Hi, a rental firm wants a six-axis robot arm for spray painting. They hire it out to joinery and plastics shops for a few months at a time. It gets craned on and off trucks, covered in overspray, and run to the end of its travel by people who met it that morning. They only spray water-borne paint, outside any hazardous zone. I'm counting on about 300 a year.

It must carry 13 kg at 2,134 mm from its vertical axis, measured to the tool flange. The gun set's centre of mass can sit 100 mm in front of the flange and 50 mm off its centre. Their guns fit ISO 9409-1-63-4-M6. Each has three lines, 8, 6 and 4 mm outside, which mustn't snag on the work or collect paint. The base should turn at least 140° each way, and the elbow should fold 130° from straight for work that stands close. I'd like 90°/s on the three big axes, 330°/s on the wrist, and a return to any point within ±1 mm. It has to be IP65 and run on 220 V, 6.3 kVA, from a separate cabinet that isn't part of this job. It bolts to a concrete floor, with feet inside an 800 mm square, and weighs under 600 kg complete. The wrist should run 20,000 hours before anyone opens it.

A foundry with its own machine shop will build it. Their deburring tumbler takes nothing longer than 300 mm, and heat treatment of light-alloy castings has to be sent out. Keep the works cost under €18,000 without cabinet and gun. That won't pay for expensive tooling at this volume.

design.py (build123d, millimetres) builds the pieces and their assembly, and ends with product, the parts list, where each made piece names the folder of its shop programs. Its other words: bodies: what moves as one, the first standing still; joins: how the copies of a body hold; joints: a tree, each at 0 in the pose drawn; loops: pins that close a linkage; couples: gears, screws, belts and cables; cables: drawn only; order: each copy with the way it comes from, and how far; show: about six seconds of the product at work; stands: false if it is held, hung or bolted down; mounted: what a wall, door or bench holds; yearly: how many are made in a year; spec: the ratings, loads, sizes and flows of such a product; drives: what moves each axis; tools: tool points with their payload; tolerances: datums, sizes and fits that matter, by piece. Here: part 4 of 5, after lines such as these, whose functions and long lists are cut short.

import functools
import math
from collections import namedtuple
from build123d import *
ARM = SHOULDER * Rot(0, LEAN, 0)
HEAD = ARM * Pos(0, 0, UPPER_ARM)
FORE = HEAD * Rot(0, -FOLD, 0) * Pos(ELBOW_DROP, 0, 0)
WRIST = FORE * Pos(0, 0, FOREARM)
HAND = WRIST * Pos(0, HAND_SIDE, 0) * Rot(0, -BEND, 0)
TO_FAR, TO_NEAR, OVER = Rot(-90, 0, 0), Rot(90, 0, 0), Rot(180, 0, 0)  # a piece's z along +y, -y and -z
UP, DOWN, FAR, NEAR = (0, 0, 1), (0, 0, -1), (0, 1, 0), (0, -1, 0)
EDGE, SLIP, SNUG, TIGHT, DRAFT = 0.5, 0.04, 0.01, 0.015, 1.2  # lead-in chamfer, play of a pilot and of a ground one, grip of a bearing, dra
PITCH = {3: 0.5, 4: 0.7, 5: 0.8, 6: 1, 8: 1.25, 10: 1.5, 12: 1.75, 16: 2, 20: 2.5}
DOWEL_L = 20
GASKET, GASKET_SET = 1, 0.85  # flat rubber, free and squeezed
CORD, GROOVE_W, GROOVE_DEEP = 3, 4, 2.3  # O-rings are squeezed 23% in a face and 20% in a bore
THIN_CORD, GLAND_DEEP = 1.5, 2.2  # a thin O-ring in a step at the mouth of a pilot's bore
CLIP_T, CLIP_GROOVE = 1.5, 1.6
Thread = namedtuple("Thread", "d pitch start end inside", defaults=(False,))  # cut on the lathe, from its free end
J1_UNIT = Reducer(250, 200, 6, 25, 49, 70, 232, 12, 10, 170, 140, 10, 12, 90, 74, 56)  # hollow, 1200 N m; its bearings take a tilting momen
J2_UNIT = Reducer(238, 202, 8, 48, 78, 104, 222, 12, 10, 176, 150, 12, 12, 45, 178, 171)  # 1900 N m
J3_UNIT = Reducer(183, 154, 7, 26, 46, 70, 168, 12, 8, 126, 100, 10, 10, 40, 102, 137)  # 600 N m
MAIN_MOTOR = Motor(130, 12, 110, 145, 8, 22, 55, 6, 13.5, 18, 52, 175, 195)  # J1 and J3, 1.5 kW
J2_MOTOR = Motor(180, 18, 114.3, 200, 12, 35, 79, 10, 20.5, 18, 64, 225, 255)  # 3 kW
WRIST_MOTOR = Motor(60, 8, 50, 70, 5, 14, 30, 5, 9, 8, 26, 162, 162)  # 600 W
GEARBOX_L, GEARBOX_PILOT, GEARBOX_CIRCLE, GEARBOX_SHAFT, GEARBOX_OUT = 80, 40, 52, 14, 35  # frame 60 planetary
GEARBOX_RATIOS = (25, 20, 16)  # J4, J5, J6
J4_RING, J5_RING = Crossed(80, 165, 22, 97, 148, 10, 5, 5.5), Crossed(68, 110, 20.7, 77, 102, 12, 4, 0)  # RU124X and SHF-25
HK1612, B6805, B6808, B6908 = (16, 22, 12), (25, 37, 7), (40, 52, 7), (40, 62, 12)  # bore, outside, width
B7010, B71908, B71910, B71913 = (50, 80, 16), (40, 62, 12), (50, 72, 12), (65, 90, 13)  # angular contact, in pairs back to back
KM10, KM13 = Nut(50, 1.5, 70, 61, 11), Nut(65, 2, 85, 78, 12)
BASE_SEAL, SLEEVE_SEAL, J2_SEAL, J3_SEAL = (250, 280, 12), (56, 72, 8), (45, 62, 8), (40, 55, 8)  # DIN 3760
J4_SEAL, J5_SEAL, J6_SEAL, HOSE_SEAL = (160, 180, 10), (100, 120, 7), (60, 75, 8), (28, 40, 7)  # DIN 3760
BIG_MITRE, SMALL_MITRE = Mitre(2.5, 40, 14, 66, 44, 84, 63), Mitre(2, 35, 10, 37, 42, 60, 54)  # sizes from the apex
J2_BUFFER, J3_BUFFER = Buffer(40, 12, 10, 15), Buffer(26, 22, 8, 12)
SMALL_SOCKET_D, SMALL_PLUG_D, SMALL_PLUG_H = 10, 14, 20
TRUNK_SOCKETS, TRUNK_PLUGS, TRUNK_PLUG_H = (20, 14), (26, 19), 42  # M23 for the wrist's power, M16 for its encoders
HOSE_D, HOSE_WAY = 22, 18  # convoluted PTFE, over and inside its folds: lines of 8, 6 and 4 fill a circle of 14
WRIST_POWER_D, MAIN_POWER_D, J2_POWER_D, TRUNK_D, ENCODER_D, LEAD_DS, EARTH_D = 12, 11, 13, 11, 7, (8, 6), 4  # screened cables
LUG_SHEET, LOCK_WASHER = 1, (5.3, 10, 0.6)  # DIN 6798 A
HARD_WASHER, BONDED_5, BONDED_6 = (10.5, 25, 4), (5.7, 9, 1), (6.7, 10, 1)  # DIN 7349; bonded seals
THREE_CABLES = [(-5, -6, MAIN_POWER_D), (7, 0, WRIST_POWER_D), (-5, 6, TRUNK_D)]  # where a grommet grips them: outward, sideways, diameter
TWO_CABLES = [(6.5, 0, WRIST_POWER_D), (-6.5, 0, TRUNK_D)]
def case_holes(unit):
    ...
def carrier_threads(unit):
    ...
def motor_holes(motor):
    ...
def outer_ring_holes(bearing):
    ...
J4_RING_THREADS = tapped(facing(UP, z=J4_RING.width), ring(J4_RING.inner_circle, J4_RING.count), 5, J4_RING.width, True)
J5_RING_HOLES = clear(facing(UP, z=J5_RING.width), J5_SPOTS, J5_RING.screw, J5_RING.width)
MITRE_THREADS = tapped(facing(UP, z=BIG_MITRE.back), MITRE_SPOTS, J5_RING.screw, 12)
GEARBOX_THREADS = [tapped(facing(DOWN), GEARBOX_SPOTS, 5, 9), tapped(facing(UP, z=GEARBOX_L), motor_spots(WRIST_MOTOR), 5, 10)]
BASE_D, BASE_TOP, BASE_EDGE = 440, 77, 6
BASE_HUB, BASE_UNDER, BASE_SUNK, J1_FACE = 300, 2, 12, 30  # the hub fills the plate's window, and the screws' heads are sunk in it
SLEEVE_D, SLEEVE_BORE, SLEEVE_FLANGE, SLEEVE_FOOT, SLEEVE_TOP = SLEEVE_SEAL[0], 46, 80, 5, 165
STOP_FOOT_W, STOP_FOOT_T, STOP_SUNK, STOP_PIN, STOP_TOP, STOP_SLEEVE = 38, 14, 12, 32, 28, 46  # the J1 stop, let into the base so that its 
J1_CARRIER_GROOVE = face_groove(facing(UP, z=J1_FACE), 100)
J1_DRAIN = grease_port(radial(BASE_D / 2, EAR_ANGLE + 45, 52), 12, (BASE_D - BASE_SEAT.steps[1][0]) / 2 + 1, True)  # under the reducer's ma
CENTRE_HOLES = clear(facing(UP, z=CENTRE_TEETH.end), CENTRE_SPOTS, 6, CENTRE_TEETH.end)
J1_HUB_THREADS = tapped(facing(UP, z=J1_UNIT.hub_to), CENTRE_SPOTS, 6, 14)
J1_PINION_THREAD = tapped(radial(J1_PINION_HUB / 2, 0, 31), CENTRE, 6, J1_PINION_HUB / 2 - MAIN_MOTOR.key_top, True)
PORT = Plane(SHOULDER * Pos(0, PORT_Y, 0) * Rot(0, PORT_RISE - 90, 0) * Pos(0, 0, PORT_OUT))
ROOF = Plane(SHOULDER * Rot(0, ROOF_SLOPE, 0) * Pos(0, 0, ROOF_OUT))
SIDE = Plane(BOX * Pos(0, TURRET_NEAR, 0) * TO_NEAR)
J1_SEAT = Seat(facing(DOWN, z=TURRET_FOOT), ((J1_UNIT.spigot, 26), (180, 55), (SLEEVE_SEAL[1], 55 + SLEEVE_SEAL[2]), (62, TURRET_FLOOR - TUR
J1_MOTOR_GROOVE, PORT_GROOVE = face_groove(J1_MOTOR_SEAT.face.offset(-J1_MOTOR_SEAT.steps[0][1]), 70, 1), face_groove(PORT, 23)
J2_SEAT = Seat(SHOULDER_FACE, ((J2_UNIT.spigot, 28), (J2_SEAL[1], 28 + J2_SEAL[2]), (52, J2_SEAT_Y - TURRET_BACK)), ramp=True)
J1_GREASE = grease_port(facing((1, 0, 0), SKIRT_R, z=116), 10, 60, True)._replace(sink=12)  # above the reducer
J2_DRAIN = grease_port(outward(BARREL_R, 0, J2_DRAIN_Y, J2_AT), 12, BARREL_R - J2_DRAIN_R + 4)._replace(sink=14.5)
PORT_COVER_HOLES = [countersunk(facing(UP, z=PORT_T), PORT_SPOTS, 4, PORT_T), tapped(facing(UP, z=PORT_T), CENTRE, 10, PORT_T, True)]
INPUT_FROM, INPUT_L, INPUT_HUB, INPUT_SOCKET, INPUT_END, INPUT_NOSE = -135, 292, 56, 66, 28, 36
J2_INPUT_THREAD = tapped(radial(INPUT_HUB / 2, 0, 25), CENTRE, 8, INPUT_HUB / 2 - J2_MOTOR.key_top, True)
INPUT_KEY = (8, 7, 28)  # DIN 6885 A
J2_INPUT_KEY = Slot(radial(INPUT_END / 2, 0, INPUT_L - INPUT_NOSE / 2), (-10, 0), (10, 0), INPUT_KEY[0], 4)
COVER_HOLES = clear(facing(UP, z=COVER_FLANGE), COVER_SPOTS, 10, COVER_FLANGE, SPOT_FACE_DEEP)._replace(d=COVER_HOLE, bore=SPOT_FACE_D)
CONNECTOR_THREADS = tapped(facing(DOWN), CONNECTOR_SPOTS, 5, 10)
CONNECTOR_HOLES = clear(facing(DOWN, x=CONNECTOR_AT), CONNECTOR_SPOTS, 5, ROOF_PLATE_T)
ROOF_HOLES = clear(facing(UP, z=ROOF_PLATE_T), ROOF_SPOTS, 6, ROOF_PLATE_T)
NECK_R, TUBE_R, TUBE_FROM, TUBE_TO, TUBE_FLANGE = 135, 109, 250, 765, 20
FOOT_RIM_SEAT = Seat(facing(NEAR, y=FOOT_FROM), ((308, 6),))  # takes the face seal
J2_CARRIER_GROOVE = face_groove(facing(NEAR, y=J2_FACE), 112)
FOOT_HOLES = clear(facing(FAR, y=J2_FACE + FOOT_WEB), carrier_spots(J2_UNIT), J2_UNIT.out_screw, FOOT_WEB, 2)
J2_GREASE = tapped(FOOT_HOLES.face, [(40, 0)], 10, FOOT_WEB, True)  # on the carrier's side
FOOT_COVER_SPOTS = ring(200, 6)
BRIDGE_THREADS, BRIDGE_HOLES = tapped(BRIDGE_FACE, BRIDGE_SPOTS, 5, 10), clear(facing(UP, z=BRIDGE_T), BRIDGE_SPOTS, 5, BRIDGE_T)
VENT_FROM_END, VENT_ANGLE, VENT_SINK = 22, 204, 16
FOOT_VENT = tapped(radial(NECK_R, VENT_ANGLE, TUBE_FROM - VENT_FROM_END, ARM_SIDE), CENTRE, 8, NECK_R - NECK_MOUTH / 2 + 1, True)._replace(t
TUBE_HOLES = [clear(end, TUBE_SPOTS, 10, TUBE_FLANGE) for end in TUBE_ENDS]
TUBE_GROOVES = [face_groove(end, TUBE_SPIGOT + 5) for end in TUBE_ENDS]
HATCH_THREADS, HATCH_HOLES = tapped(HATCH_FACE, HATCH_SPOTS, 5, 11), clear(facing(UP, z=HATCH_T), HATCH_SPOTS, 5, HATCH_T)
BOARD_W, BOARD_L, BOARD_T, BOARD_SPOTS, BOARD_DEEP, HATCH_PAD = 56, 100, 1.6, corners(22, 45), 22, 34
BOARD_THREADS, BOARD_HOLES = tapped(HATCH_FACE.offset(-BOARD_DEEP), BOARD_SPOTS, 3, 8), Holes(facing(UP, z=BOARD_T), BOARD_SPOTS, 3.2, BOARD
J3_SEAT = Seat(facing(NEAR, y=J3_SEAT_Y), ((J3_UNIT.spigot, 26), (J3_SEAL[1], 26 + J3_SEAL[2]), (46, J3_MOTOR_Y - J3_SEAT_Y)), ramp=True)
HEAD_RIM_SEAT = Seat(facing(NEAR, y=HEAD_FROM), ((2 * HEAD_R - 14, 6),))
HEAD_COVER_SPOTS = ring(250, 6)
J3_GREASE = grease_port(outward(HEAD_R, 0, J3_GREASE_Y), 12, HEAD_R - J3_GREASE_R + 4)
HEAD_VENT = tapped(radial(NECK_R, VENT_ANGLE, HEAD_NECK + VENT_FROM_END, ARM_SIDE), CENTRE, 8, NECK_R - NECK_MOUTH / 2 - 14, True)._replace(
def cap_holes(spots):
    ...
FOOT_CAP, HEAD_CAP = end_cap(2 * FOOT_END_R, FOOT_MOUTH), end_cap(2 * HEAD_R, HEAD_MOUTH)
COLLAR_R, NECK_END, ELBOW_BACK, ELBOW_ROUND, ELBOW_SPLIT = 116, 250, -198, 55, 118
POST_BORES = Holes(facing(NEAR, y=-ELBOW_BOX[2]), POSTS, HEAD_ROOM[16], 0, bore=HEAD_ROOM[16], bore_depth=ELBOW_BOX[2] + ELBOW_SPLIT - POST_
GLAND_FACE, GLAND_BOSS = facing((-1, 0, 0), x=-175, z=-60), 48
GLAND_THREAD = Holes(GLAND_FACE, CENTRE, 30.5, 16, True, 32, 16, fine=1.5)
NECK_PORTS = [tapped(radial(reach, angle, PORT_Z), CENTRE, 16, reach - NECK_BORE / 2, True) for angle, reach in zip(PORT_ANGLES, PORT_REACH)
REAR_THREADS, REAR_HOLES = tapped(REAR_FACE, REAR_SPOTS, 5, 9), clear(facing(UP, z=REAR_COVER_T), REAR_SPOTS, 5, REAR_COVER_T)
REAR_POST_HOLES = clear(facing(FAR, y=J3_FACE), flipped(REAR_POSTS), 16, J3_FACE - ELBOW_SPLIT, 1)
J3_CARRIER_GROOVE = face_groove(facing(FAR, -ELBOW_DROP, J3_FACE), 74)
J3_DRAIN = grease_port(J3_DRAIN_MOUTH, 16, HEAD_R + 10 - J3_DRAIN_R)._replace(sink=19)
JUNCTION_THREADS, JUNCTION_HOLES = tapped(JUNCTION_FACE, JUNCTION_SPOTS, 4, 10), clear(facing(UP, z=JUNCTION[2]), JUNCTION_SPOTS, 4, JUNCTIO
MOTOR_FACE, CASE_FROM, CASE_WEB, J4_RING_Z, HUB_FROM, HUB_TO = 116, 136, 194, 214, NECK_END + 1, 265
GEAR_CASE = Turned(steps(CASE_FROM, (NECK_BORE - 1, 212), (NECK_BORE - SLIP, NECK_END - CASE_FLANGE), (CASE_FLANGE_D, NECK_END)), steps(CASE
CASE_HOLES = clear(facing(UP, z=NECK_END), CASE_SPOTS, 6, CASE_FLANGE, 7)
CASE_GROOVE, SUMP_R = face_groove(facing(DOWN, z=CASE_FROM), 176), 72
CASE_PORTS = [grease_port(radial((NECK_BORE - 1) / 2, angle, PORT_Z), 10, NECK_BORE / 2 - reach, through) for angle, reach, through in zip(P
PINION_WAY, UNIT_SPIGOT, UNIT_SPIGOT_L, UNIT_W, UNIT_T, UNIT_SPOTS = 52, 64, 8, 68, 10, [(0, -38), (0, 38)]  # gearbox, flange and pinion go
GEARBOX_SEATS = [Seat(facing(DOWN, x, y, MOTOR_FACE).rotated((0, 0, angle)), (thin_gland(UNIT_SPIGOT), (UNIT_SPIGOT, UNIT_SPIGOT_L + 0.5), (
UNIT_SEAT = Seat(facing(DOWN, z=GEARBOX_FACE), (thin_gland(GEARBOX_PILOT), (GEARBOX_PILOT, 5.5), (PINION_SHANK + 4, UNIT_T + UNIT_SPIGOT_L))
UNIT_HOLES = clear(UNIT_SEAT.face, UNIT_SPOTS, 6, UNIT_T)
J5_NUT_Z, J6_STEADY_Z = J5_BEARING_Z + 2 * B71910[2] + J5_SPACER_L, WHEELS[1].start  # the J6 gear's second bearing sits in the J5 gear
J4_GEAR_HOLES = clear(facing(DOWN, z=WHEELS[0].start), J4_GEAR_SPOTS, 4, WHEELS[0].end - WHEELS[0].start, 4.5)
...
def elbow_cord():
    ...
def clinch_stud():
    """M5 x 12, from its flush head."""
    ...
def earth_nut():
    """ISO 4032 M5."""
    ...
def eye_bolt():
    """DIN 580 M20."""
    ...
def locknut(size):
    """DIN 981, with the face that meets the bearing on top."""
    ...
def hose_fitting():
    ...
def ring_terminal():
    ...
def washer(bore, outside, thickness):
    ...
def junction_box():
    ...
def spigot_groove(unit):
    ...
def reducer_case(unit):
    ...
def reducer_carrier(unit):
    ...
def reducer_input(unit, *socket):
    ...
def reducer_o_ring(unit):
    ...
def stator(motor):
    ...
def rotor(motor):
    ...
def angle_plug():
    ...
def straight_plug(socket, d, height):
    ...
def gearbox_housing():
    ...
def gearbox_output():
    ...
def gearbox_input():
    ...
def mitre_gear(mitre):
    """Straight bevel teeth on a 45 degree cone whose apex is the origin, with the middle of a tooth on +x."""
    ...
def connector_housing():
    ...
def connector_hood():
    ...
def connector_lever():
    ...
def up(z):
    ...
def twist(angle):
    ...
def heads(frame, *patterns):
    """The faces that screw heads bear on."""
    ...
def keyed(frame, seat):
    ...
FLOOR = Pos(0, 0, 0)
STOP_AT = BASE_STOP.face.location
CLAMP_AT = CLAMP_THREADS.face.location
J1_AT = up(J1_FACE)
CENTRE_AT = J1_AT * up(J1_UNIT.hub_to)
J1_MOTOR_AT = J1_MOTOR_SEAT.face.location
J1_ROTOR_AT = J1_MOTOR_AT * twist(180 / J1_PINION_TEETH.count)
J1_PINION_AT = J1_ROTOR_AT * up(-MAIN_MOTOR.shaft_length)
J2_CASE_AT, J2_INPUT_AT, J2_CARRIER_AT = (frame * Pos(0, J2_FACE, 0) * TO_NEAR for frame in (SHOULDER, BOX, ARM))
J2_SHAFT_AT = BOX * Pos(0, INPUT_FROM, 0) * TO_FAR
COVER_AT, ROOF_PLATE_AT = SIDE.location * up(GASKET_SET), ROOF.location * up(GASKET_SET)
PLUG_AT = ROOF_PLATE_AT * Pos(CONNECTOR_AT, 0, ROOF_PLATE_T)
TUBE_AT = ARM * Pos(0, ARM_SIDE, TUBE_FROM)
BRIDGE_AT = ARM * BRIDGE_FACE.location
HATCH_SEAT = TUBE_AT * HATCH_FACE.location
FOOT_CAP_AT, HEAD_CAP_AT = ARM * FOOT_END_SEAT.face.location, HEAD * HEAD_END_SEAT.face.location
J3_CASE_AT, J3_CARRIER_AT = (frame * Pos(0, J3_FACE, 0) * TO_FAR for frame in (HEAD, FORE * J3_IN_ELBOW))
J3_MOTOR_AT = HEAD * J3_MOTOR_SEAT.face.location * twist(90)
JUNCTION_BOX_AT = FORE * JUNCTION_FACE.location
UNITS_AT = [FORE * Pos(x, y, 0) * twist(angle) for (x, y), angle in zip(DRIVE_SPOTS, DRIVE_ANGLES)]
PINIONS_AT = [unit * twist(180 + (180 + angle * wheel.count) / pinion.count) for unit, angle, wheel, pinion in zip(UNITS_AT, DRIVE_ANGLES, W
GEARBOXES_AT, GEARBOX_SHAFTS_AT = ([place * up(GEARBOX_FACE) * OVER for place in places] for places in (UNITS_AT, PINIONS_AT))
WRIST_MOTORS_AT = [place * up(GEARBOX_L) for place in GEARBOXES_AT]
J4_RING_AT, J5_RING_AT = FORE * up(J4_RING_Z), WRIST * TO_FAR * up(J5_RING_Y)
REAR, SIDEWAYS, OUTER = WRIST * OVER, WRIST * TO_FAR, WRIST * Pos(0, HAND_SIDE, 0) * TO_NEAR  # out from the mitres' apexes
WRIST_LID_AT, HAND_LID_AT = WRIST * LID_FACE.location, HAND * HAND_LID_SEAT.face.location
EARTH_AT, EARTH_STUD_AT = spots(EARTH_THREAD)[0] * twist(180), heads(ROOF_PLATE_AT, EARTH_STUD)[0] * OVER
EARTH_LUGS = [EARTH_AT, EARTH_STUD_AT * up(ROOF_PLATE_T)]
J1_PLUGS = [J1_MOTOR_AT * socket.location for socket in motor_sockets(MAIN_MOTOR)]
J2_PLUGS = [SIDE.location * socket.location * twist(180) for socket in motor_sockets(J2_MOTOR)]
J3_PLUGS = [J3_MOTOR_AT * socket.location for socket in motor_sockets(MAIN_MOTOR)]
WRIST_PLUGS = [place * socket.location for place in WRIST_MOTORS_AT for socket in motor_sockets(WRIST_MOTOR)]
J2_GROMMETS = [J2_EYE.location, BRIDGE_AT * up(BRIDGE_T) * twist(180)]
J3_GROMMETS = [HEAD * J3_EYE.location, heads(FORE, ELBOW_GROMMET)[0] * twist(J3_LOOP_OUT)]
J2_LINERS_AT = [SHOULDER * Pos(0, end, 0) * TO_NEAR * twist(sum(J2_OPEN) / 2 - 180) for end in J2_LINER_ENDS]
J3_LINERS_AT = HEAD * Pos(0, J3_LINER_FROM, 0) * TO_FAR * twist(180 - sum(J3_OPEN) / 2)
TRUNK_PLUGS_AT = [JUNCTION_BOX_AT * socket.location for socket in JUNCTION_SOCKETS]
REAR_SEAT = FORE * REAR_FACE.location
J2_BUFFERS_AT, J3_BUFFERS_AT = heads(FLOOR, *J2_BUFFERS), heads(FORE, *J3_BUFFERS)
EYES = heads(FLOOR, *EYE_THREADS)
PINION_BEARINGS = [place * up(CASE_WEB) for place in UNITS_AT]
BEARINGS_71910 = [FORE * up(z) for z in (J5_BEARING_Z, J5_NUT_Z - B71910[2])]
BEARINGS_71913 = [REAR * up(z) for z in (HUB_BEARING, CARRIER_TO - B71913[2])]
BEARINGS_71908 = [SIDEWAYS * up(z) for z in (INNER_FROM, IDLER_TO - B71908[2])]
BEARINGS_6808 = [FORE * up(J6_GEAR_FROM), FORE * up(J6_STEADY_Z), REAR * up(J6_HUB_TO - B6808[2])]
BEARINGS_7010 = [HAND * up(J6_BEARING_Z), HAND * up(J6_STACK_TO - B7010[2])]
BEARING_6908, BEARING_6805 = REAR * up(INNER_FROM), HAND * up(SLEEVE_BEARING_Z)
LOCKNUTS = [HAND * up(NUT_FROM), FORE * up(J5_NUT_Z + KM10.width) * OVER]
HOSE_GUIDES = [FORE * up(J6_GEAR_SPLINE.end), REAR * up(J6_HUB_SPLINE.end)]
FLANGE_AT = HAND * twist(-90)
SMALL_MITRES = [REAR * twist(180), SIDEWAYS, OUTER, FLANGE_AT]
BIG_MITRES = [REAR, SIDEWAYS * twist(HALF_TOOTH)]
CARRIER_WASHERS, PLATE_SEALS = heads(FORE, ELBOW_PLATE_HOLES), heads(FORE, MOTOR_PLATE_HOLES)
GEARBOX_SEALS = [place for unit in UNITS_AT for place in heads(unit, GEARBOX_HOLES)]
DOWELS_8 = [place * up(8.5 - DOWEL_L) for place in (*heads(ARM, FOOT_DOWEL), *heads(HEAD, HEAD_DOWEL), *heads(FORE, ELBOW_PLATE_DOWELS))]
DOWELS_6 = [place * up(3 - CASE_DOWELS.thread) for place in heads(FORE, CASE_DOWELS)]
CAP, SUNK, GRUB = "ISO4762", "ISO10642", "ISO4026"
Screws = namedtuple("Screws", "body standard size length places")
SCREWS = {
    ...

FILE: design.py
    "Centre gear screw": Screws("J1 input", CAP, 6, 30, heads(CENTRE_AT, CENTRE_HOLES)),
    "J1 set screw": Screws("J1 rotor", GRUB, 6, 6, [J1_PINION_AT * J1_PINION_THREAD.face.location * up(6 - J1_PINION_THREAD.depth)]),
    "J1 motor screw": Screws("turret", CAP, 8, 25, heads(J1_MOTOR_AT, motor_holes(MAIN_MOTOR))),
    "J1 grease plug": Screws("turret", GRUB, 10, 10, [place * up(-1) for place in spots(J1_GREASE)]),
    "J1 drain plug": Screws("base", GRUB, 12, 12, [place * up(-1.5) for place in spots(J1_DRAIN)]),
    "J2 drain plug": Screws("turret", GRUB, 12, 12, [place * up(-1.5) for place in spots(J2_DRAIN)]),
    "J2 case screw": Screws("turret", CAP, 10, 50, heads(J2_CASE_AT, case_holes(J2_UNIT))),
    "J2 set screw": Screws("J2 rotor", GRUB, 8, 8, [J2_SHAFT_AT * J2_INPUT_THREAD.face.location * up(8 - J2_INPUT_THREAD.depth)]),
    "J2 motor screw": Screws("turret", CAP, 12, 35, heads(SIDE.location, motor_holes(J2_MOTOR))),
    "Cover screw": Screws("turret", CAP, 10, 25, heads(COVER_AT, COVER_HOLES)),
    "Connector screw": Screws("turret", CAP, 5, 12, heads(ROOF_PLATE_AT, CONNECTOR_HOLES)),
    "Roof screw": Screws("turret", CAP, 6, 16, heads(ROOF_PLATE_AT, ROOF_HOLES)),
    "Port screw": Screws("turret", SUNK, 4, 12, heads(PORT.location, PORT_COVER_HOLES[0])),
    "Port plug": Screws("turret", GRUB, 10, 8, heads(PORT.location, PORT_COVER_HOLES[1])),
    "J2 carrier screw": Screws("upper arm", CAP, 12, 45, heads(ARM, FOOT_HOLES)),
    "J2 grease plug": Screws("upper arm", GRUB, 10, 10, heads(ARM, J2_GREASE)),
    "Foot cap screw": Screws("upper arm", CAP, 6, 16, heads(FOOT_CAP_AT, cap_holes(FOOT_COVER_SPOTS))),
    "Bridge screw": Screws("upper arm", CAP, 5, 10, heads(BRIDGE_AT, BRIDGE_HOLES)),
    "Lower tube screw": Screws("upper arm", CAP, 10, 40, [place * up(-TUBE_FLANGE) * OVER for place in heads(TUBE_AT, TUBE_HOLES[0])]),
    "Upper tube screw": Screws("upper arm", CAP, 10, 40, [place * up(-TUBE_FLANGE) * OVER for place in heads(TUBE_AT, TUBE_HOLES[1])]),
    "Purge port plug": Screws("upper arm", GRUB, 8, 8, [place * up(4 - VENT_SINK / 2) for place in (*heads(ARM, FOOT_VENT), *heads(HEAD, HEAD_VENT))]),
    "Board screw": Screws("upper arm", CAP, 3, 8, heads(HATCH_SEAT * up(-BOARD_DEEP), BOARD_HOLES)),
    "Hatch screw": Screws("upper arm", CAP, 5, 12, heads(HATCH_SEAT * up(GASKET_SET), HATCH_HOLES)),
    "J3 case screw": Screws("upper arm", CAP, 8, 35, heads(J3_CASE_AT, case_holes(J3_UNIT))),
    "J3 motor screw": Screws("upper arm", CAP, 8, 25, heads(J3_MOTOR_AT, motor_holes(MAIN_MOTOR))),
    "Head cap screw": Screws("upper arm", CAP, 6, 16, heads(HEAD_CAP_AT, cap_holes(HEAD_COVER_SPOTS))),
    "J3 carrier screw": Screws("elbow", CAP, 10, 50, [place * up(HARD_WASHER[2]) for place in CARRIER_WASHERS]),
    "J3 grease plug": Screws("upper arm", GRUB, 12, 12, [place * up(-1) for place in heads(HEAD, J3_GREASE)]),
    "J3 drain plug": Screws("elbow", GRUB, 16, 16, [place * up(-1.5) for place in heads(FORE, J3_DRAIN)]),
    "Junction screw": Screws("elbow", CAP, 4, 16, heads(JUNCTION_BOX_AT, JUNCTION_HOLES)),
    "Elbow screw": Screws("elbow", CAP, 16, 50, heads(FORE, POST_BORES, REAR_POST_HOLES)),
    "Rear cover screw": Screws("elbow", CAP, 5, 12, heads(REAR_SEAT * up(GASKET_SET), REAR_HOLES)),
    "Neck plug": Screws("elbow", GRUB, 16, 16, [place * up(-2) for place in heads(FORE, *NECK_PORTS)]),
    "Gear case plug": Screws("elbow", GRUB, 10, 10, [place * up(-1) for place in heads(FORE, *CASE_PORTS)]),
    "Gear case screw": Screws("elbow", CAP, 6, 20, heads(FORE, CASE_HOLES)),
    "J4 ring screw": Screws("elbow", CAP, 5, 25, heads(J4_RING_AT, outer_ring_holes(J4_RING))),
    "Motor plate screw": Screws("elbow", CAP, 6, 35, [place * up(BONDED_6[2]) for place in PLATE_SEALS]),
    "Gearbox screw": Screws("elbow", CAP, 5, 16, [place * up(BONDED_5[2]) for place in GEARBOX_SEALS]),
    "Gearbox flange screw": Screws("elbow", CAP, 6, 20, [place for unit in UNITS_AT for place in heads(unit, UNIT_HOLES)]),
    "Wrist motor screw": Screws("elbow", CAP, 5, 16, [place for frame in WRIST_MOTORS_AT for place in heads(frame, motor_holes(WRIST_MOTOR))]),
    "Hub screw": Screws("forearm", CAP, 5, 30, heads(FORE, HUB_HOLES)),
    "J4 gear screw": Screws("forearm", CAP, 4, 20, heads(FORE, J4_GEAR_HOLES)),
    "Collar screw": Screws("forearm", CAP, 5, 45, heads(FORE, COLLAR_HOLES)),
    "Forearm screw": Screws("forearm", CAP, 8, 20, heads(FORE, *COLLAR_RADIALS)),
    "Wrist screw": Screws("forearm", SUNK, 8, 16, heads(WRIST, *WRIST_RADIALS)),
    "Carrier screw": Screws("forearm", CAP, 6, 20, heads(REAR, CARRIER_HOLES)),
    "J5 ring screw": Screws("forearm", CAP, 4, 30, heads(J5_RING_AT, outer_ring_holes(J5_RING))),
    "Wrist cover screw": Screws("forearm", SUNK, 4, 10, heads(WRIST_LID_AT, lid_holes(LID_SPOTS))),
    "Mitre screw": Screws("J5 shaft", CAP, 4, 20, heads(REAR, J5_HUB_HOLES)),
    "Hand screw": Screws("hand", CAP, 4, 60, heads(HAND, HAND_HOLES)),
    "Bearing plate screw": Screws("hand", CAP, 6, 30, heads(HAND, BEARING_PLATE_HOLES)),
    "Hand cover screw": Screws("hand", SUNK, 4, 10, heads(HAND_LID_AT, lid_holes(HAND_LID_SPOTS))),
    "Hand grease plug": Screws("hand", GRUB, 8, 8, [place * up(2) for place in heads(HAND, HAND_GREASE)]),
}


# Screws that turn or clamp little are locked; those whose threads lead inside, or to grease, are sealed
LOCKED = ("J1 set screw", "J2 set screw", "Centre gear screw", "J4 gear screw", "Mitre screw", "Hand screw", "Bridge screw", "Hatch screw", "Rear cover screw")
SEALED = ("Forearm screw", "Wrist screw", *(name for name in SCREWS if name.endswith("plug")))

# O-rings in faces and on spigots
FACE_RINGS = {
    "J1 carrier O-ring": (FLOOR, J1_CARRIER_GROOVE), "J1 motor O-ring": (FLOOR, J1_MOTOR_GROOVE), "Port O-ring": (FLOOR, PORT_GROOVE),
    "J2 carrier O-ring": (ARM, J2_CARRIER_GROOVE), "Tube O-ring": (TUBE_AT, *TUBE_GROOVES),
    "J3 carrier O-ring": (FORE, J3_CARRIER_GROOVE), "Motor plate O-ring": (FORE, CASE_GROOVE), "Bearing plate O-ring": (HAND, HAND_GROOVE),
}
SPIGOT_RINGS = {"Gear case O-ring": [(FORE, GEAR_CASE.grooves[0])], "Forearm O-ring": [(FORE, HUB.grooves[0]), (REAR, CARRIER.grooves[1])], "Carrier O-ring": [(REAR, CARRIER.grooves[0])]}


def face_rings(name):
    frame, *grooves = FACE_RINGS[name]
    return [(frame * groove.face.location * up(CORD / 2 - groove.depth), o_ring(groove.inner + 1, CORD)) for groove in grooves]


def spigot_rings(name):
    return [(frame * in_groove(groove), o_ring(round(groove[1]), CORD)) for frame, groove in SPIGOT_RINGS[name]]


def screws(name):
    kind = SCREWS[name]
    return [(place, screw(kind.standard, kind.size, kind.length)) for place in kind.places]


def cap_ring(cap):
    return o_ring(round(cap.grooves[0][1], 1), CORD)


def lid_ring(cover):
    return o_ring(round(cover.grooves[0][1], 1), CORD / 2)


def in_gland(seat):
    return seat.face.location * up(THIN_CORD / 2 + 0.2 - GLAND_DEEP)


def in_groove(groove):
    return up((groove[2] + groove[3]) / 2)


if __name__ == "__main__":
    assembly = Compound(children=[
        # Base and J1
        FLOOR * make_floor_plate(),  # Floor plate-1
        FLOOR * make_base(),  # Base-1
        CLAMP_AT * make_cable_clamp(),  # Cable clamp-1
        up(J1_FACE - SLEEVE_FOOT) * make_cable_sleeve(),  # Cable sleeve-1
        up(BASE_TOP - 1) * OVER * lip_seal(*BASE_SEAL),  # Base seal-1
        J1_AT * web_grommet(EARTH_D, SLEEVE_BORE + 1.2),  # Sleeve grommet-1
        STOP_AT * make_j1_stop(),  # J1 stop-1
        STOP_AT * up(STOP_FOOT_T) * plain_bush(STOP_PIN - 0.4, STOP_SLEEVE, STOP_TOP - STOP_FOOT_T),  # Stop sleeve-1
        J1_AT * reducer_carrier(J1_UNIT),  # J1 reducer carrier-1
        J1_AT * reducer_case(J1_UNIT),  # J1 reducer case-1
        J1_AT * reducer_input(J1_UNIT),  # J1 reducer input-1
        J1_AT * in_groove(spigot_groove(J1_UNIT)) * reducer_o_ring(J1_UNIT),  # J1 O-ring-1
        CENTRE_AT * make_centre_gear(),  # Centre gear-1
        J1_PINION_AT * make_j1_pinion(),  # J1 pinion-1
        J1_MOTOR_AT * stator(MAIN_MOTOR),  # J1 motor stator-1
        J1_ROTOR_AT * rotor(MAIN_MOTOR),  # J1 motor rotor-1
        # Turret and J2
        FLOOR * make_turret(),  # Turret-1
        J1_SEAT.face.location * up(-J1_SEAT.steps[2][1]) * lip_seal(*SLEEVE_SEAL),  # Sleeve seal-1
        J2_SEAT.face.location * up(-J2_SEAT.steps[1][1]) * lip_seal(*J2_SEAL),  # J2 input seal-1
        J2_CASE_AT * reducer_case(J2_UNIT),  # J2 reducer case-1
        J2_CARRIER_AT * reducer_carrier(J2_UNIT),  # J2 reducer carrier-1
        J2_INPUT_AT * reducer_input(J2_UNIT, INPUT_END, INPUT_KEY[0], INPUT_END / 2 + INPUT_KEY[1] - J2_INPUT_KEY.depth),  # J2 reducer input-1
        J2_CASE_AT * in_groove(spigot_groove(J2_UNIT)) * reducer_o_ring(J2_UNIT),  # J2 O-ring-1
        J2_SHAFT_AT * make_j2_input_shaft(),  # J2 input shaft-1
        J2_LINERS_AT[0] * make_j2_inner_liner(),  # J2 inner liner-1
        J2_LINERS_AT[1] * make_j2_outer_liner(),  # J2 outer liner-1
        keyed(J2_SHAFT_AT, J2_INPUT_KEY) * parallel_key(*INPUT_KEY),  # J2 key-1
        SIDE.location * stator(J2_MOTOR),  # J2 motor stator-1
        SIDE.location * rotor(J2_MOTOR),  # J2 motor rotor-1
        SIDE.location * make_cover_gasket(),  # Cover gasket-1
        COVER_AT * make_motor_cover(),  # Motor cover-1
        ROOF.location * make_roof_gasket(),  # Roof gasket-1
        ROOF_PLATE_AT * make_connector_plate(),  # Connector plate-1
        PLUG_AT * connector_housing(),  # Connector housing-1
        PLUG_AT * connector_hood(),  # Connector hood-1
        *[PLUG_AT * twist(angle) * connector_lever() for angle in (0, 180)],  # Connector lever
        EARTH_STUD_AT * clinch_stud(),  # Earth stud-1
        *[place * ring_terminal() for place in EARTH_LUGS],  # Earth terminal
        *[place * up(LUG_SHEET) * washer(*LOCK_WASHER) for place in EARTH_LUGS],  # Lock washer
        EARTH_LUGS[1] * up(LUG_SHEET + LOCK_WASHER[2]) * earth_nut(),  # Earth nut-1
        PORT.location * make_port_cover(),  # Port cover-1
        *[place * eye_bolt() for place in EYES],  # Eye bolt
        # Upper arm and J3
        ARM * make_arm_foot(),  # Arm foot-1
        ARM * FOOT_RIM_SEAT.face.location * face_seal(FOOT_RIM_SEAT),  # J2 face seal-1
        FOOT_CAP_AT * make_foot_cap(),  # Foot cap-1
        FOOT_CAP_AT * in_groove(FOOT_CAP.grooves[0]) * cap_ring(FOOT_CAP),  # Foot cap O-ring-1
        BRIDGE_AT * make_cable_bridge(),  # Cable bridge-1
        TUBE_AT * make_arm_tube(),  # Arm tube-1
        HATCH_SEAT * up(-BOARD_DEEP) * make_battery_board(),  # Battery board-1
        HATCH_SEAT * make_hatch_gasket(),  # Hatch gasket-1
        HATCH_SEAT * up(GASKET_SET) * make_hatch(),  # Hatch-1
        HEAD * make_arm_head(),  # Arm head-1
        HEAD * HEAD_RIM_SEAT.face.location * face_seal(HEAD_RIM_SEAT),  # J3 face seal-1
        HEAD * J3_SEAT.face.location * up(-J3_SEAT.steps[1][1]) * lip_seal(*J3_SEAL),  # J3 input seal-1
        J3_CASE_AT * reducer_case(J3_UNIT),  # J3 reducer case-1
        J3_CARRIER_AT * reducer_carrier(J3_UNIT),  # J3 reducer carrier-1
        J3_CASE_AT * twist(90) * reducer_input(J3_UNIT, MAIN_MOTOR.shaft, MAIN_MOTOR.key, MAIN_MOTOR.key_top),  # J3 reducer input-1
        J3_CASE_AT * in_groove(spigot_groove(J3_UNIT)) * reducer_o_ring(J3_UNIT),  # J3 O-ring-1
        J3_MOTOR_AT * stator(MAIN_MOTOR),  # J3 motor stator-1
        J3_MOTOR_AT * rotor(MAIN_MOTOR),  # J3 motor rotor-1
        J3_LINERS_AT * make_j3_inner_liner(),  # J3 inner liner-1
        J3_LINERS_AT * make_j3_outer_liner(),  # J3 outer liner-1
        HEAD_CAP_AT * make_head_cap(),  # Head cap-1
        HEAD_CAP_AT * in_groove(HEAD_CAP.grooves[0]) * cap_ring(HEAD_CAP),  # Head cap O-ring-1
        # Elbow and the wrist's drives
        FORE * make_elbow_plate(),  # Elbow plate-1
        FORE * make_elbow_housing(),  # Elbow housing-1
        FORE * elbow_cord(),  # Elbow O-ring-1
        REAR_SEAT * make_rear_gasket(),  # Rear gasket-1

        REAR_SEAT * up(GASKET_SET) * make_rear_cover(),  # Rear cover-1
        JUNCTION_BOX_AT * junction_box(),  # Junction box-1
        TRUNK_PLUGS_AT[0] * straight_plug(TRUNK_SOCKETS[0], TRUNK_PLUGS[0], TRUNK_PLUG_H),  # Power trunk plug-1
        TRUNK_PLUGS_AT[1] * straight_plug(TRUNK_SOCKETS[1], TRUNK_PLUGS[1], TRUNK_PLUG_H),  # Encoder trunk plug-1
        FORE * GLAND_FACE.location * hose_fitting(),  # Hose fitting-1
        FORE * make_gear_case(),  # Gear case-1
        FORE * make_motor_plate(),  # Motor plate-1
        FORE * up(MOTOR_FACE) * OVER * grommet((0, 0, HOSE_D)),  # Hose grommet-1
        *[place * make_gearbox_flange() for place in UNITS_AT],  # Gearbox flange
        *[FORE * in_gland(seat) * o_ring(UNIT_SPIGOT, THIN_CORD) for seat in GEARBOX_SEATS],  # Gearbox flange O-ring
        *[place * in_gland(UNIT_SEAT) * o_ring(GEARBOX_PILOT, THIN_CORD) for place in UNITS_AT],  # Gearbox O-ring
        GEARBOXES_AT[0] * gearbox_housing(),  # J4 gearbox housing-1
        GEARBOX_SHAFTS_AT[0] * gearbox_output(),  # J4 gearbox output-1
        GEARBOXES_AT[0] * gearbox_input(),  # J4 gearbox input-1
        GEARBOXES_AT[1] * gearbox_housing(),  # J5 gearbox housing-1
        GEARBOX_SHAFTS_AT[1] * gearbox_output(),  # J5 gearbox output-1
        GEARBOXES_AT[1] * gearbox_input(),  # J5 gearbox input-1
        GEARBOXES_AT[2] * gearbox_housing(),  # J6 gearbox housing-1
        GEARBOX_SHAFTS_AT[2] * gearbox_output(),  # J6 gearbox output-1
        GEARBOXES_AT[2] * gearbox_input(),  # J6 gearbox input-1
        *[place * stator(WRIST_MOTOR) for place in WRIST_MOTORS_AT],  # Wrist motor stator
        *[place * rotor(WRIST_MOTOR) for place in WRIST_MOTORS_AT],  # Wrist motor rotor
        PINIONS_AT[0] * make_j4_pinion(),  # J4 pinion-1
        PINIONS_AT[1] * make_j5_pinion(),  # J5 pinion-1
        PINIONS_AT[2] * make_j6_pinion(),  # J6 pinion-1
        FORE * make_j4_gear(),  # J4 gear-1
        FORE * make_j5_gear(),  # J5 gear-1
        FORE * make_j6_gear(),  # J6 gear-1
        J4_RING_AT * crossed_outer(J4_RING),  # J4 bearing outer-1
        J4_RING_AT * crossed_inner(J4_RING, J4_RING_THREADS),  # J4 bearing inner-1
        FORE * up(NECK_END - 1) * OVER * lip_seal(*J4_SEAL),  # J4 seal-1
        # Forearm
        FORE * make_forearm_hub(),  # Forearm hub-1
        FORE * make_forearm_collar(),  # Forearm collar-1
        FORE * up(FOREARM_FROM) * make_forearm_tube(),  # Forearm tube-1
        FORE * up(J5_TUBE_FROM) * make_j5_drive_tube(),  # J5 drive tube-1
        FORE * up(J6_TUBE_FROM) * make_j6_drive_tube(),  # J6 drive tube-1
        *[place * make_hose_guide() for place in HOSE_GUIDES],  # Hose guide
        # Wrist
        WRIST * make_wrist_housing(),  # Wrist housing-1
        WRIST_LID_AT * make_wrist_cover(),  # Wrist cover-1
        WRIST_LID_AT * in_groove(WRIST_LID.grooves[0]) * lid_ring(WRIST_LID),  # Wrist cover O-ring-1
        REAR * make_bearing_carrier(),  # Bearing carrier-1
        REAR * make_j5_hub(),  # J5 hub-1
        REAR * make_j6_hub(),  # J6 hub-1
        J5_RING_AT * crossed_outer(J5_RING),  # J5 bearing outer-1
        J5_RING_AT * crossed_inner(J5_RING, J5_RING_HOLES),  # J5 bearing inner-1
        SIDEWAYS * up(WRIST_BOSS_TO - EDGE) * OVER * lip_seal(*J5_SEAL),  # J5 seal-1
        SIDEWAYS * make_j5_spindle(),  # J5 spindle-1
        SIDEWAYS * make_idler_shaft(),  # Idler shaft-1
        *[place * mitre_gear(BIG_MITRE) for place in BIG_MITRES],  # J5 mitre gear
        *[place * mitre_gear(SMALL_MITRE) for place in SMALL_MITRES],  # J6 mitre gear
        *[place * up(BIG_MITRE.back) * make_j5_shim() for place in BIG_MITRES],  # J5 shim
        *[place * make_mitre_spacer() for place in SMALL_MITRES],  # Mitre spacer
        *[place * make_bell_nut() for place in SMALL_MITRES],  # Bell nut
        REAR * up(SHIM_TO) * make_preload_ring(),  # Preload ring-1
        SIDEWAYS * up(IDLER_COLLAR) * make_idler_shim(),  # Idler shim-1
        # Hand
        HAND * make_hand_housing(),  # Hand housing-1
        HAND * HAND_PILOT.face.location * OVER * make_seal_ring(),  # Seal ring-1
        HAND_LID_AT * make_hand_cover(),  # Hand cover-1
        HAND_LID_AT * in_groove(HAND_LID.grooves[0]) * lid_ring(HAND_LID),  # Hand cover O-ring-1
        HAND * make_bearing_plate(),  # Bearing plate-1
        HAND * up(BEARING_PLATE_TO - 1) * OVER * lip_seal(*J6_SEAL),  # J6 seal-1
        HAND * up(J6_BEARING_Z + B7010[2]) * make_bearing_spacer(),  # Bearing spacer-1
        FLANGE_AT * make_tool_flange(),  # Tool flange-1
        HAND * make_hose_sleeve(),  # Hose sleeve-1
        HAND * turned_piece(FERRULE),  # Hose ferrule-1
        HAND * up(HOSE_SEAL_Z + HOSE_SEAL[2]) * OVER * lip_seal(*HOSE_SEAL),  # Hose seal-1
        # Bearings, rings and pins
        BEARINGS_71910[0] * up(B71910[2]) * make_j5_spacer(),  # J5 spacer-1
        *[place * piece for place, piece in face_rings("J1 carrier O-ring")],  # J1 carrier O-ring
        *[place * piece for place, piece in face_rings("J1 motor O-ring")],  # J1 motor O-ring
        *[place * piece for place, piece in face_rings("Port O-ring")],  # Port O-ring
        *[place * piece for place, piece in face_rings("J2 carrier O-ring")],  # J2 carrier O-ring
        *[place * piece for place, piece in face_rings("Tube O-ring")],  # Tube O-ring
        *[place * piece for place, piece in face_rings("J3 carrier O-ring")],  # J3 carrier O-ring
        *[place * piece for place, piece in face_rings("Motor plate O-ring")],  # Motor plate O-ring
        *[place * piece for place, piece in face_rings("Bearing plate O-ring")],  # Bearing plate O-ring
        *[place * piece for place, piece in spigot_rings("Gear case O-ring")],  # Gear case O-ring
        *[place * piece for place, piece in spigot_rings("Forearm O-ring")],  # Forearm O-ring
        *[place * piece for place, piece in spigot_rings("Carrier O-ring")],  # Carrier O-ring
        *[place * needle_bearing(*HK1612) for place in PINION_BEARINGS],  # Needle bearing
        BEARING_6805 * ball_inner(*B6805),  # Bearing 6805 inner-1
        BEARING_6805 * ball_outer(*B6805),  # Bearing 6805 outer-1
        *[place * ball_inner(*B6808) for place in BEARINGS_6808],  # Bearing 6808 inner
        *[place * ball_outer(*B6808) for place in BEARINGS_6808],  # Bearing 6808 outer
        BEARING_6908 * ball_inner(*B6908),  # Bearing 6908 inner-1
        BEARING_6908 * ball_outer(*B6908),  # Bearing 6908 outer-1
        *[place * ball_inner(*B71908) for place in BEARINGS_71908],  # Bearing 71908 inner
        *[place * ball_outer(*B71908) for place in BEARINGS_71908],  # Bearing 71908 outer
        *[place * ball_inner(*B71910) for place in BEARINGS_71910],  # Bearing 71910 inner
        *[place * ball_outer(*B71910) for place in BEARINGS_71910],  # Bearing 71910 outer
        *[place * ball_inner(*B71913) for place in BEARINGS_71913],  # Bearing 71913 inner
        *[place * ball_outer(*B71913) for place in BEARINGS_71913],  # Bearing 71913 outer
        *[place * ball_inner(*B7010) for place in BEARINGS_7010],  # Bearing 7010 inner
        *[place * ball_outer(*B7010) for place in BEARINGS_7010],  # Bearing 7010 outer
        *[place * locknut(KM10) for place in LOCKNUTS],  # Locknut
        REAR * up(CARRIER_TO + KM13.width) * OVER * locknut(KM13),  # Hub locknut-1
        BEARING_6805 * up(-CLIP_T) * shaft_clip(B6805[0]),  # Circlip 25-1
        HAND * up(SLEEVE_COLLAR) * bore_clip(B6805[1]),  # Circlip 37-1
        FORE * up(J5_NUT_Z) * bore_clip(B71910[1]),  # Circlip 72-1
        *[place * washer(*HARD_WASHER) for place in CARRIER_WASHERS],  # J3 carrier washer
        *[place * washer(*BONDED_6) for place in PLATE_SEALS],  # Bonded seal M6
        *[place * washer(*BONDED_5) for place in GEARBOX_SEALS],  # Bonded seal M5
        *[place * dowel(8, DOWEL_L) for place in DOWELS_8],  # Housing dowel
        *[place * dowel(6, 16) for place in DOWELS_6],  # Motor plate dowel
        # Buffers, grommets and plugs
        *[place * buffer(J2_BUFFER) for place in J2_BUFFERS_AT],  # J2 buffer
        *[place * buffer(J3_BUFFER) for place in J3_BUFFERS_AT],  # Buffer
        *[place * grommet(*THREE_CABLES) for place in J2_GROMMETS],  # J2 grommet
        *[place * grommet(*TWO_CABLES) for place in J3_GROMMETS],  # J3 grommet
        *[place * angle_plug() for place in J1_PLUGS + J2_PLUGS + J3_PLUGS],  # Motor plug
        *[place * straight_plug(SMALL_SOCKET_D, SMALL_PLUG_D, SMALL_PLUG_H) for place in WRIST_PLUGS],  # Wrist motor plug
        # Screws
        *[place * piece for place, piece in screws("Base screw")],  # Base screw
        *[place * piece for place, piece in screws("J1 carrier screw")],  # J1 carrier screw
        *[place * piece for place, piece in screws("Earth screw")],  # Earth screw
        *[place * piece for place, piece in screws("J1 stop screw")],  # J1 stop screw
        *[place * piece for place, piece in screws("Clamp screw")],  # Clamp screw
        *[place * piece for place, piece in screws("J1 case screw")],  # J1 case screw
        *[place * piece for place, piece in screws("Centre gear screw")],  # Centre gear screw, thread lock
        *[place * piece for place, piece in screws("J1 set screw")],  # J1 set screw, thread lock
        *[place * piece for place, piece in screws("J1 motor screw")],  # J1 motor screw
        *[place * piece for place, piece in screws("J1 grease plug")],  # J1 grease plug, thread sealant
        *[place * piece for place, piece in screws("J1 drain plug")],  # J1 drain plug, thread sealant
        *[place * piece for place, piece in screws("J2 drain plug")],  # J2 drain plug, thread sealant
        *[place * piece for place, piece in screws("J2 case screw")],  # J2 case screw
        *[place * piece for place, piece in screws("J2 set screw")],  # J2 set screw, thread lock
        *[place * piece for place, piece in screws("J2 motor screw")],  # J2 motor screw
        *[place * piece for place, piece in screws("Cover screw")],  # Cover screw
        *[place * piece for place, piece in screws("Connector screw")],  # Connector screw
        *[place * piece for place, piece in screws("Roof screw")],  # Roof screw
        *[place * piece for place, piece in screws("Port screw")],  # Port screw
        *[place * piece for place, piece in screws("Port plug")],  # Port plug, thread sealant
        *[place * piece for place, piece in screws("J2 carrier screw")],  # J2 carrier screw
        *[place * piece for place, piece in screws("J2 grease plug")],  # J2 grease plug, thread sealant
        *[place * piece for place, piece in screws("Foot cap screw")],  # Foot cap screw
        *[place * piece for place, piece in screws("Bridge screw")],  # Bridge screw, thread lock
        *[place * piece for place, piece in screws("Lower tube screw")],  # Lower tube screw
        *[place * piece for place, piece in screws("Upper tube screw")],  # Upper tube screw
        *[place * piece for place, piece in screws("Purge port plug")],  # Purge port plug, thread sealant
        *[place * piece for place, piece in screws("Board screw")],  # Board screw
        *[place * piece for place, piece in screws("Hatch screw")],  # Hatch screw, thread lock
        *[place * piece for place, piece in screws("J3 case screw")],  # J3 case screw
        *[place * piece for place, piece in screws("J3 motor screw")],  # J3 motor screw
        *[place * piece for place, piece in screws("Head cap screw")],  # Head cap screw
        *[place * piece for place, piece in screws("J3 carrier screw")],  # J3 carrier screw
        *[place * piece for place, piece in screws("J3 grease plug")],  # J3 grease plug, thread sealant
        *[place * piece for place, piece in screws("J3 drain plug")],  # J3 drain plug, thread sealant
        *[place * piece for place, piece in screws("Junction screw")],  # Junction screw
        *[place * piece for place, piece in screws("Elbow screw")],  # Elbow screw
        *[place * piece for place, piece in screws("Rear cover screw")],  # Rear cover screw, thread lock
        *[place * piece for place, piece in screws("Neck plug")],  # Neck plug, thread sealant
        *[place * piece for place, piece in screws("Gear case plug")],  # Gear case plug, thread sealant
        *[place * piece for place, piece in screws("Gear case screw")],  # Gear case screw
        *[place * piece for place, piece in screws("J4 ring screw")],  # J4 ring screw
        *[place * piece for place, piece in screws("Motor plate screw")],  # Motor plate screw
        *[place * piece for place, piece in screws("Gearbox screw")],  # Gearbox screw
        *[place * piece for place, piece in screws("Gearbox flange screw")],  # Gearbox flange screw
        *[place * piece for place, piece in screws("Wrist motor screw")],  # Wrist motor screw
        *[place * piece for place, piece in screws("Hub screw")],  # Hub screw
        *[place * piece for place, piece in screws("J4 gear screw")],  # J4 gear screw, thread lock
        *[place * piece for place, piece in screws("Collar screw")],  # Collar screw
        *[place * piece for place, piece in screws("Forearm screw")],  # Forearm screw, thread sealant
        *[place * piece for place, piece in screws("Wrist screw")],  # Wrist screw, thread sealant
        *[place * piece for place, piece in screws("Carrier screw")],  # Carrier screw
        *[place * piece for place, piece in screws("J5 ring screw")],  # J5 ring screw
        *[place * piece for place, piece in screws("Wrist cover screw")],  # Wrist cover screw
        *[place * piece for place, piece in screws("Mitre screw")],  # Mitre screw, thread lock
        *[place * piece for place, piece in screws("Hand screw")],  # Hand screw, thread lock
        *[place * piece for place, piece in screws("Bearing plate screw")],  # Bearing plate screw
        *[place * piece for place, piece in screws("Hand cover screw")],  # Hand cover screw
        *[place * piece for place, piece in screws("Hand grease plug")],  # Hand grease plug, thread sealant
    ])


# ================================================================ the product
def label(name):
    return name + ", thread lock" * (name in LOCKED) + ", thread sealant" * (name in SEALED)


def copies(name, *numbers):
    return [f"{label(name)}-{k}" for k in numbers or range(1, len(SCREWS[name].places) + 1)]


def every(name, places):
    return copies(name, *range(1, len(places) + 1))


def one(*names):
    return [f"{name}-1" for name in names]


def point(frame, x=0, y=0, z=0):
    return [round(v, 3) for v in (frame * Pos(x, y, z)).position]


def way(frame, direction=UP):
    return [round(v, 6) for v in (frame * Pos(direction)).position - frame.position]


def cut_threads(*threads):
    return [{"male": not thread.inside, "d": thread.d, "pitch": thread.pitch, "from": [0, 0, thread.start], "to": [0, 0, thread.end]} for thread in threads]


def made(name, material, finish=None, threads=()):
    return {name: {"folder": name.lower().replace(" ", "_"), "material": material, "finish": finish or material, **({"threads": cut_threads(*threads)} if threads else {})}}


def bought(what, finish, material, grams, threads=()):
    return {"bought": what, "finish": finish, "material": material, "grams": grams, **({"threads": list(threads)} if threads else {})}


def tapped_holes(*patterns):
    return [{"male": False, "d": holes.tap, "pitch": PITCH[holes.tap], "from": point(place), "to": point(place, z=-holes.thread)} for holes in patterns for place in spots(holes)]


def stud(d, pitch, length):
    return [{"male": True, "d": d, "pitch": pitch, "from": [0, 0, 0], "to": [0, 0, -length]}]


def reducer(joint, unit, what, grams, *input_threads):
    what = f"{what}, ratio {unit.ratio}"
    return {
        f"{joint} reducer case": bought(what, "blackened steel", "steel", grams[0]),
        f"{joint} reducer carrier": bought(what, "steel", "steel", grams[1], tapped_holes(carrier_threads(unit))),
        f"{joint} reducer input": bought(what, "steel", "steel", grams[2], tapped_holes(*input_threads)),
        f"{joint} O-ring": {"bought": f"ORING {round(spigot_groove(unit)[1])}x{CORD}"},
    }


def servo(name, what, grams):
    return {f"{name} motor stator": bought(what, "black paint", "aluminium", grams[0]), f"{name} motor rotor": bought(what, "steel", "steel", grams[1])}


def gearbox(joint, ratio):
    what = f"planetary gearbox, frame 60, ratio {ratio}, 40 N m (64 for short), 5 arcmin, up to 6000 rpm"
    return {f"{joint} gearbox housing": bought(what, "aluminium", "aluminium", 820, tapped_holes(*GEARBOX_THREADS)), f"{joint} gearbox output": bought(what, "steel", "steel", 260), f"{joint} gearbox input": bought(what, "steel", "steel", 130)}


def bearing(name, what, grams, threads=()):
    return {f"{name} inner": bought(what, "steel", "bearing steel 100Cr6", grams[0], threads), f"{name} outer": bought(what, "steel", "bearing steel 100Cr6", grams[1])}


def seal(name, sizes, grams):
    return {name: bought("lip seal DIN 3760 {} x {} x {}, FKM".format(*sizes), "#4a3328 rubber", "rubber FKM", grams)}


def clip(d, kind, grams):
    return {f"Circlip {d}": {**bought(f"snap ring without lugs, {kind} {d} x {CLIP_T}", "blackened steel", "spring steel", grams), "flexible": True}}


def lock_nut(name, size, grams):
    return bought(f"locknut {name} M{size.bore} x {size.pitch}, self-locking", "steel", "steel C45", grams, cut_threads(Thread(size.bore, size.pitch, size.width, 0, True)))


def stop_buffer(size, grams):
    return bought(f"stop buffer {size.d} x {size.height}, polyurethane on an M{size.stud} stud", "#d8d8d0 rubber", "rubber", grams, stud(size.stud, PITCH[size.stud], size.length))


WHITE, BLACKENED, RUBBER, STAINLESS = "#f2f2f0 paint", "blackened steel", "black rubber", "stainless steel 304"
# The A356 castings that carry the arm are treated to T6 (yield 180 MPa or more) before they are machined
IRON, CAST_ALUMINIUM, BAR_ALUMINIUM = "ductile iron", "aluminium A356", "aluminium 6061-T6"
GEAR_STEEL, SHAFT_STEEL, PLAIN_STEEL = "case-hardening steel 16MnCr5", "alloy steel 42CrMo4", "mild steel S235"
BRIGHT = ("Clamp screw", "Cover screw", "Roof screw", "Lower tube screw", "Upper tube screw", "Foot cap screw", "Head cap screw", "Elbow screw", "J1 grease plug", "Hatch screw", "Rear cover screw", "Neck plug")
SERVO = "AC servo motor 220 V {} kW {} N m, up to {} rpm, 24 V brake {} N m, absolute encoder, thermal protector"
CONNECTOR = "heavy-duty connector with clip-in modules, 9 contacts of 40 A, 24 of 16 A, 36 for signals and screens, and earth, IP65, gasket and two levers"

pieces = {
    **made("Floor plate", PLAIN_STEEL, WHITE), **made("Cable clamp", BAR_ALUMINIUM, WHITE), **made("Base", "cast iron", WHITE), **made("Cable sleeve", "steel C45"),
    **made("Centre gear", GEAR_STEEL), **made("J1 pinion", GEAR_STEEL), **made("Turret", IRON, WHITE),
    **made("Motor cover", CAST_ALUMINIUM, WHITE), **made("Cover gasket", "rubber NBR", RUBBER),
    **made("Connector plate", PLAIN_STEEL, WHITE), **made("Roof gasket", "rubber NBR", RUBBER),
    **made("Port cover", BAR_ALUMINIUM, WHITE), **made("J2 input shaft", SHAFT_STEEL),
    **made("Arm foot", IRON, WHITE), **made("Foot cap", CAST_ALUMINIUM, WHITE), **made("Cable bridge", PLAIN_STEEL, "zinc steel"),
    **made("Arm tube", CAST_ALUMINIUM, WHITE), **made("Hatch", "aluminium 5052-H32", WHITE), **made("Hatch gasket", "rubber NBR", RUBBER),
    **made("Battery board", "FR4", "green plastic"), **made("Arm head", CAST_ALUMINIUM, WHITE), **made("Head cap", CAST_ALUMINIUM, WHITE),
    **made("Elbow plate", CAST_ALUMINIUM, WHITE), **made("Elbow housing", CAST_ALUMINIUM, WHITE),
    **made("Gear case", BAR_ALUMINIUM), **made("Motor plate", BAR_ALUMINIUM),
    **made("J4 pinion", GEAR_STEEL), **made("J5 pinion", GEAR_STEEL), **made("J6 pinion", GEAR_STEEL),
    **made("J4 gear", GEAR_STEEL), **made("J5 gear", GEAR_STEEL), **made("J6 gear", GEAR_STEEL),
    **made("Forearm hub", "steel C45", WHITE), **made("Forearm collar", BAR_ALUMINIUM, WHITE), **made("Forearm tube", BAR_ALUMINIUM, WHITE),
    **made("J5 drive tube", "structural steel S355"), **made("J6 drive tube", "structural steel S355"),
    **made("Wrist housing", CAST_ALUMINIUM, WHITE), **made("Wrist cover", BAR_ALUMINIUM, WHITE), **made("Bearing carrier", BAR_ALUMINIUM), **made("J5 spacer", "steel C45"),
    **made("J5 hub", SHAFT_STEEL), **made("J6 hub", SHAFT_STEEL, threads=[NOSE_THREAD]), **made("J5 spindle", SHAFT_STEEL), **made("Idler shaft", SHAFT_STEEL, threads=[NOSE_THREAD, IDLER_THREAD]),
    **made("Hand housing", CAST_ALUMINIUM, WHITE), **made("Hand cover", BAR_ALUMINIUM, WHITE),
    **made("Bearing plate", BAR_ALUMINIUM, "#303032 aluminium"), **made("Bearing spacer", "steel C45"), **made("Tool flange", SHAFT_STEEL, BLACKENED, [NOSE_THREAD, FLANGE_THREAD]),
    **made("J1 stop", SHAFT_STEEL, BLACKENED), **made("Gearbox flange", BAR_ALUMINIUM), **made("J5 shim", "steel C45"), **made("Mitre spacer", "steel C45"), **made("Seal ring", "stainless steel 420"),
    **made("Bell nut", "phosphor bronze", threads=[BELL_THREAD]), **made("Preload ring", "steel C45"), **made("Idler shim", "steel C45"),
    **made("Hose sleeve", "stainless steel 420"), **made("Hose guide", "acetal (POM)", "white plastic"),
    **made("Rear cover", "aluminium 5052-H32", WHITE), **made("Rear gasket", "rubber NBR", RUBBER),
    **made("J2 inner liner", STAINLESS), **made("J2 outer liner", STAINLESS), **made("J3 inner liner", STAINLESS), **made("J3 outer liner", STAINLESS),
    **reducer("J1", J1_UNIT, "hollow cycloidal reducer with main bearings, 1200 N m, tilting moment 3920 N m (7840 for short)", (8500, 9500, 1500), J1_HUB_THREADS),
    **reducer("J2", J2_UNIT, "cycloidal reducer with main bearings, 1900 N m", (10500, 15000, 1200)),
    **reducer("J3", J3_UNIT, "cycloidal reducer with main bearings, 600 N m", (4200, 4800, 500)),
    # The 130 and 180 frames give their rated torque to 2000 rpm, the 60 frame to 3000, and their rated power from there on
    **servo("J1", SERVO.format(1.5, 7.16, 3000, 12), (7300, 2400)), **servo("J2", SERVO.format(3, 14.3, 3000, 30), (13500, 5500)),
    **servo("J3", SERVO.format(1.5, 7.16, 3000, 12), (7300, 2400)), **servo("Wrist", SERVO.format(0.6, 1.91, 6000, 2), (1700, 520)),
    **gearbox("J4", GEARBOX_RATIOS[0]), **gearbox("J5", GEARBOX_RATIOS[1]), **gearbox("J6", GEARBOX_RATIOS[2]),
    **bearing("J4 bearing", "crossed roller bearing RU124X, 80 x 165 x 22", (1100, 1500), tapped_holes(J4_RING_THREADS)),
    **bearing("J5 bearing", "crossed roller bearing SHF-25, 68 x 110 x 20.7", (300, 450)),  # ordered with both rings' holes drilled through
    "Needle bearing": bought("drawn cup needle bearing HK1612, 16 x 22 x 12", "steel", "bearing steel 100Cr6", 12), **bearing("Bearing 6805", "ball bearing 6805-2RS, 25 x 37 x 7", (10, 12)),
    **bearing("Bearing 6808", "ball bearing 6808-2RS, 40 x 52 x 7", (15, 18)), **bearing("Bearing 6908", "ball bearing 6908-2RS, 40 x 62 x 12", (50, 62)),
    **bearing("Bearing 71908", "sealed angular contact bearing 71908 AC, 40 x 62 x 12", (50, 60)), **bearing("Bearing 71910", "sealed angular contact bearing 71910 AC, 50 x 72 x 12", (60, 72)),
    **bearing("Bearing 71913", "sealed angular contact bearing 71913 AC, 65 x 90 x 13", (90, 110)), **bearing("Bearing 7010", "angular contact bearing 7010, 50 x 80 x 16", (115, 145)),
    **seal("Base seal", BASE_SEAL, 190), **seal("Sleeve seal", SLEEVE_SEAL, 20), **seal("J2 input seal", J2_SEAL, 18), **seal("J3 input seal", J3_SEAL, 15),
    **seal("J4 seal", J4_SEAL, 80), **seal("J5 seal", J5_SEAL, 40), **seal("J6 seal", J6_SEAL, 20), **seal("Hose seal", HOSE_SEAL, 7),
    "J2 face seal": bought("axial face seal 308 x 8, FKM", "#4a3328 rubber", "rubber FKM", 40),
    "J3 face seal": bought("axial face seal 260 x 8, FKM", "#4a3328 rubber", "rubber FKM", 35),
    **{f"{name} O-ring": {"bought": f"ORING {round(cover.grooves[0][1], 1)}x{cord}"} for name, cover, cord in (("Foot cap", FOOT_CAP, CORD), ("Head cap", HEAD_CAP, CORD), ("Wrist cover", WRIST_LID, CORD / 2), ("Hand cover", HAND_LID, CORD / 2))},
    **{name: {"bought": f"ORING {groove.inner + 1}x{CORD}"} for name, (_, groove, *_) in FACE_RINGS.items()},
    **{name: {"bought": f"ORING {round(groove[1])}x{CORD}"} for name, ((_, groove), *_) in SPIGOT_RINGS.items()},
    "Elbow O-ring": bought("O-ring 305 x 3, laid round the window", RUBBER, "rubber NBR", 9),
    "Gearbox flange O-ring": {"bought": f"ORING {UNIT_SPIGOT}x{THIN_CORD}"}, "Gearbox O-ring": {"bought": f"ORING {GEARBOX_PILOT}x{THIN_CORD}"},
    "Bonded seal M5": bought("bonded seal M5, 5.7 x 9 x 1, steel with an NBR lip", "zinc steel", "steel", 0.3),
    "Bonded seal M6": bought("bonded seal M6, 6.7 x 10 x 1, steel with an NBR lip", "zinc steel", "steel", 0.3),
    "J3 carrier washer": bought("hardened washer DIN 7349 10.5 x 25 x 4, 300 HV", BLACKENED, "steel C45", 13),
    **clip(25, "SW", 2), **clip(37, "SB", 3), **clip(72, "SB", 5),
    # Stock gears, whose supplier finishes bores, splines and holes to order
    "J5 mitre gear": bought("mitre gear, module 2.5, 40 teeth, case-hardened and lapped", "steel", GEAR_STEEL, 560, tapped_holes(MITRE_THREADS)),
    "J6 mitre gear": bought("mitre gear, module 2, 35 teeth, splined bore, case-hardened and lapped", "steel", GEAR_STEEL, 260),
    "J2 key": bought("parallel key DIN 6885 A 8 x 7 x 28", "steel", "steel C45", 12),
    "Locknut": lock_nut("KM10", KM10, 140), "Hub locknut": lock_nut("KM13", KM13, 200),
    "Housing dowel": {"bought": f"ISO2338 8x{DOWEL_L}"},
    "Motor plate dowel": {"bought": "ISO2338 6x16"},
    "J2 buffer": stop_buffer(J2_BUFFER, 40),
    "Buffer": stop_buffer(J3_BUFFER, 22),
    "Eye bolt": bought("eye bolt DIN 580 M20", WHITE, "steel", 450, stud(20, PITCH[20], 30)),
    "Stop sleeve": bought("polyurethane sleeve 46 x 32 x 14", "#d8d8d0 rubber", "rubber", 14),
    "J2 grommet": bought("slit strain relief grommet 40, for cables of 11, 11 and 12", RUBBER, "rubber NBR", 15),
    "J3 grommet": bought("slit strain relief grommet 40, for cables of 11 and 12", RUBBER, "rubber NBR", 16),
    "Hose grommet": bought("sealing grommet 40, for a hose of 22", RUBBER, "rubber NBR", 13),
    "Sleeve grommet": bought("sealing and strain relief grommet 46, for a cable of 4", RUBBER, "rubber NBR", 12),
    "Earth stud": {"bought": "STUD M5x12"},
    "Earth nut": {"bought": "ISO4032 M5"},
    "Hose fitting": bought("bulkhead fitting M32 x 1.5 for 22 mm convoluted hose", "stainless steel", "stainless steel 316", 110, stud(GLAND_THREAD.tap, GLAND_THREAD.fine, 10)),
    "Hose ferrule": bought("crimp ferrule for 22 mm convoluted PTFE hose", "stainless steel", "stainless steel 304", 26),
    "Earth terminal": bought("ring terminal M5, 4 mm2", "tin", "copper", 1.2),
    "Lock washer": bought("serrated lock washer DIN 6798 A 5.3", "zinc steel", "spring steel", 0.3),
    "Junction box": bought("potted distribution box, two keyed sockets for the trunks and six moulded-on motor leads", "dark grey plastic", "PA6-GF30", 170),
    "Power trunk plug": bought("keyed screened plug M23, 250 V, 19 poles of 8 A (25 for short), IP67", "nickel", "zinc", 90),
    "Encoder trunk plug": bought("keyed screened plug M16, 19 poles, IP67", "nickel", "zinc", 35),
    "Motor plug": bought("keyed angle plug for a servo motor, IP67", "dark grey plastic", "zinc", 70),
    "Wrist motor plug": bought("keyed straight plug for a servo motor, IP67", "dark grey plastic", "PA6-GF30", 10),
    "Connector housing": bought(CONNECTOR, "#505050 paint", "aluminium A380", 650, tapped_holes(CONNECTOR_THREADS)),
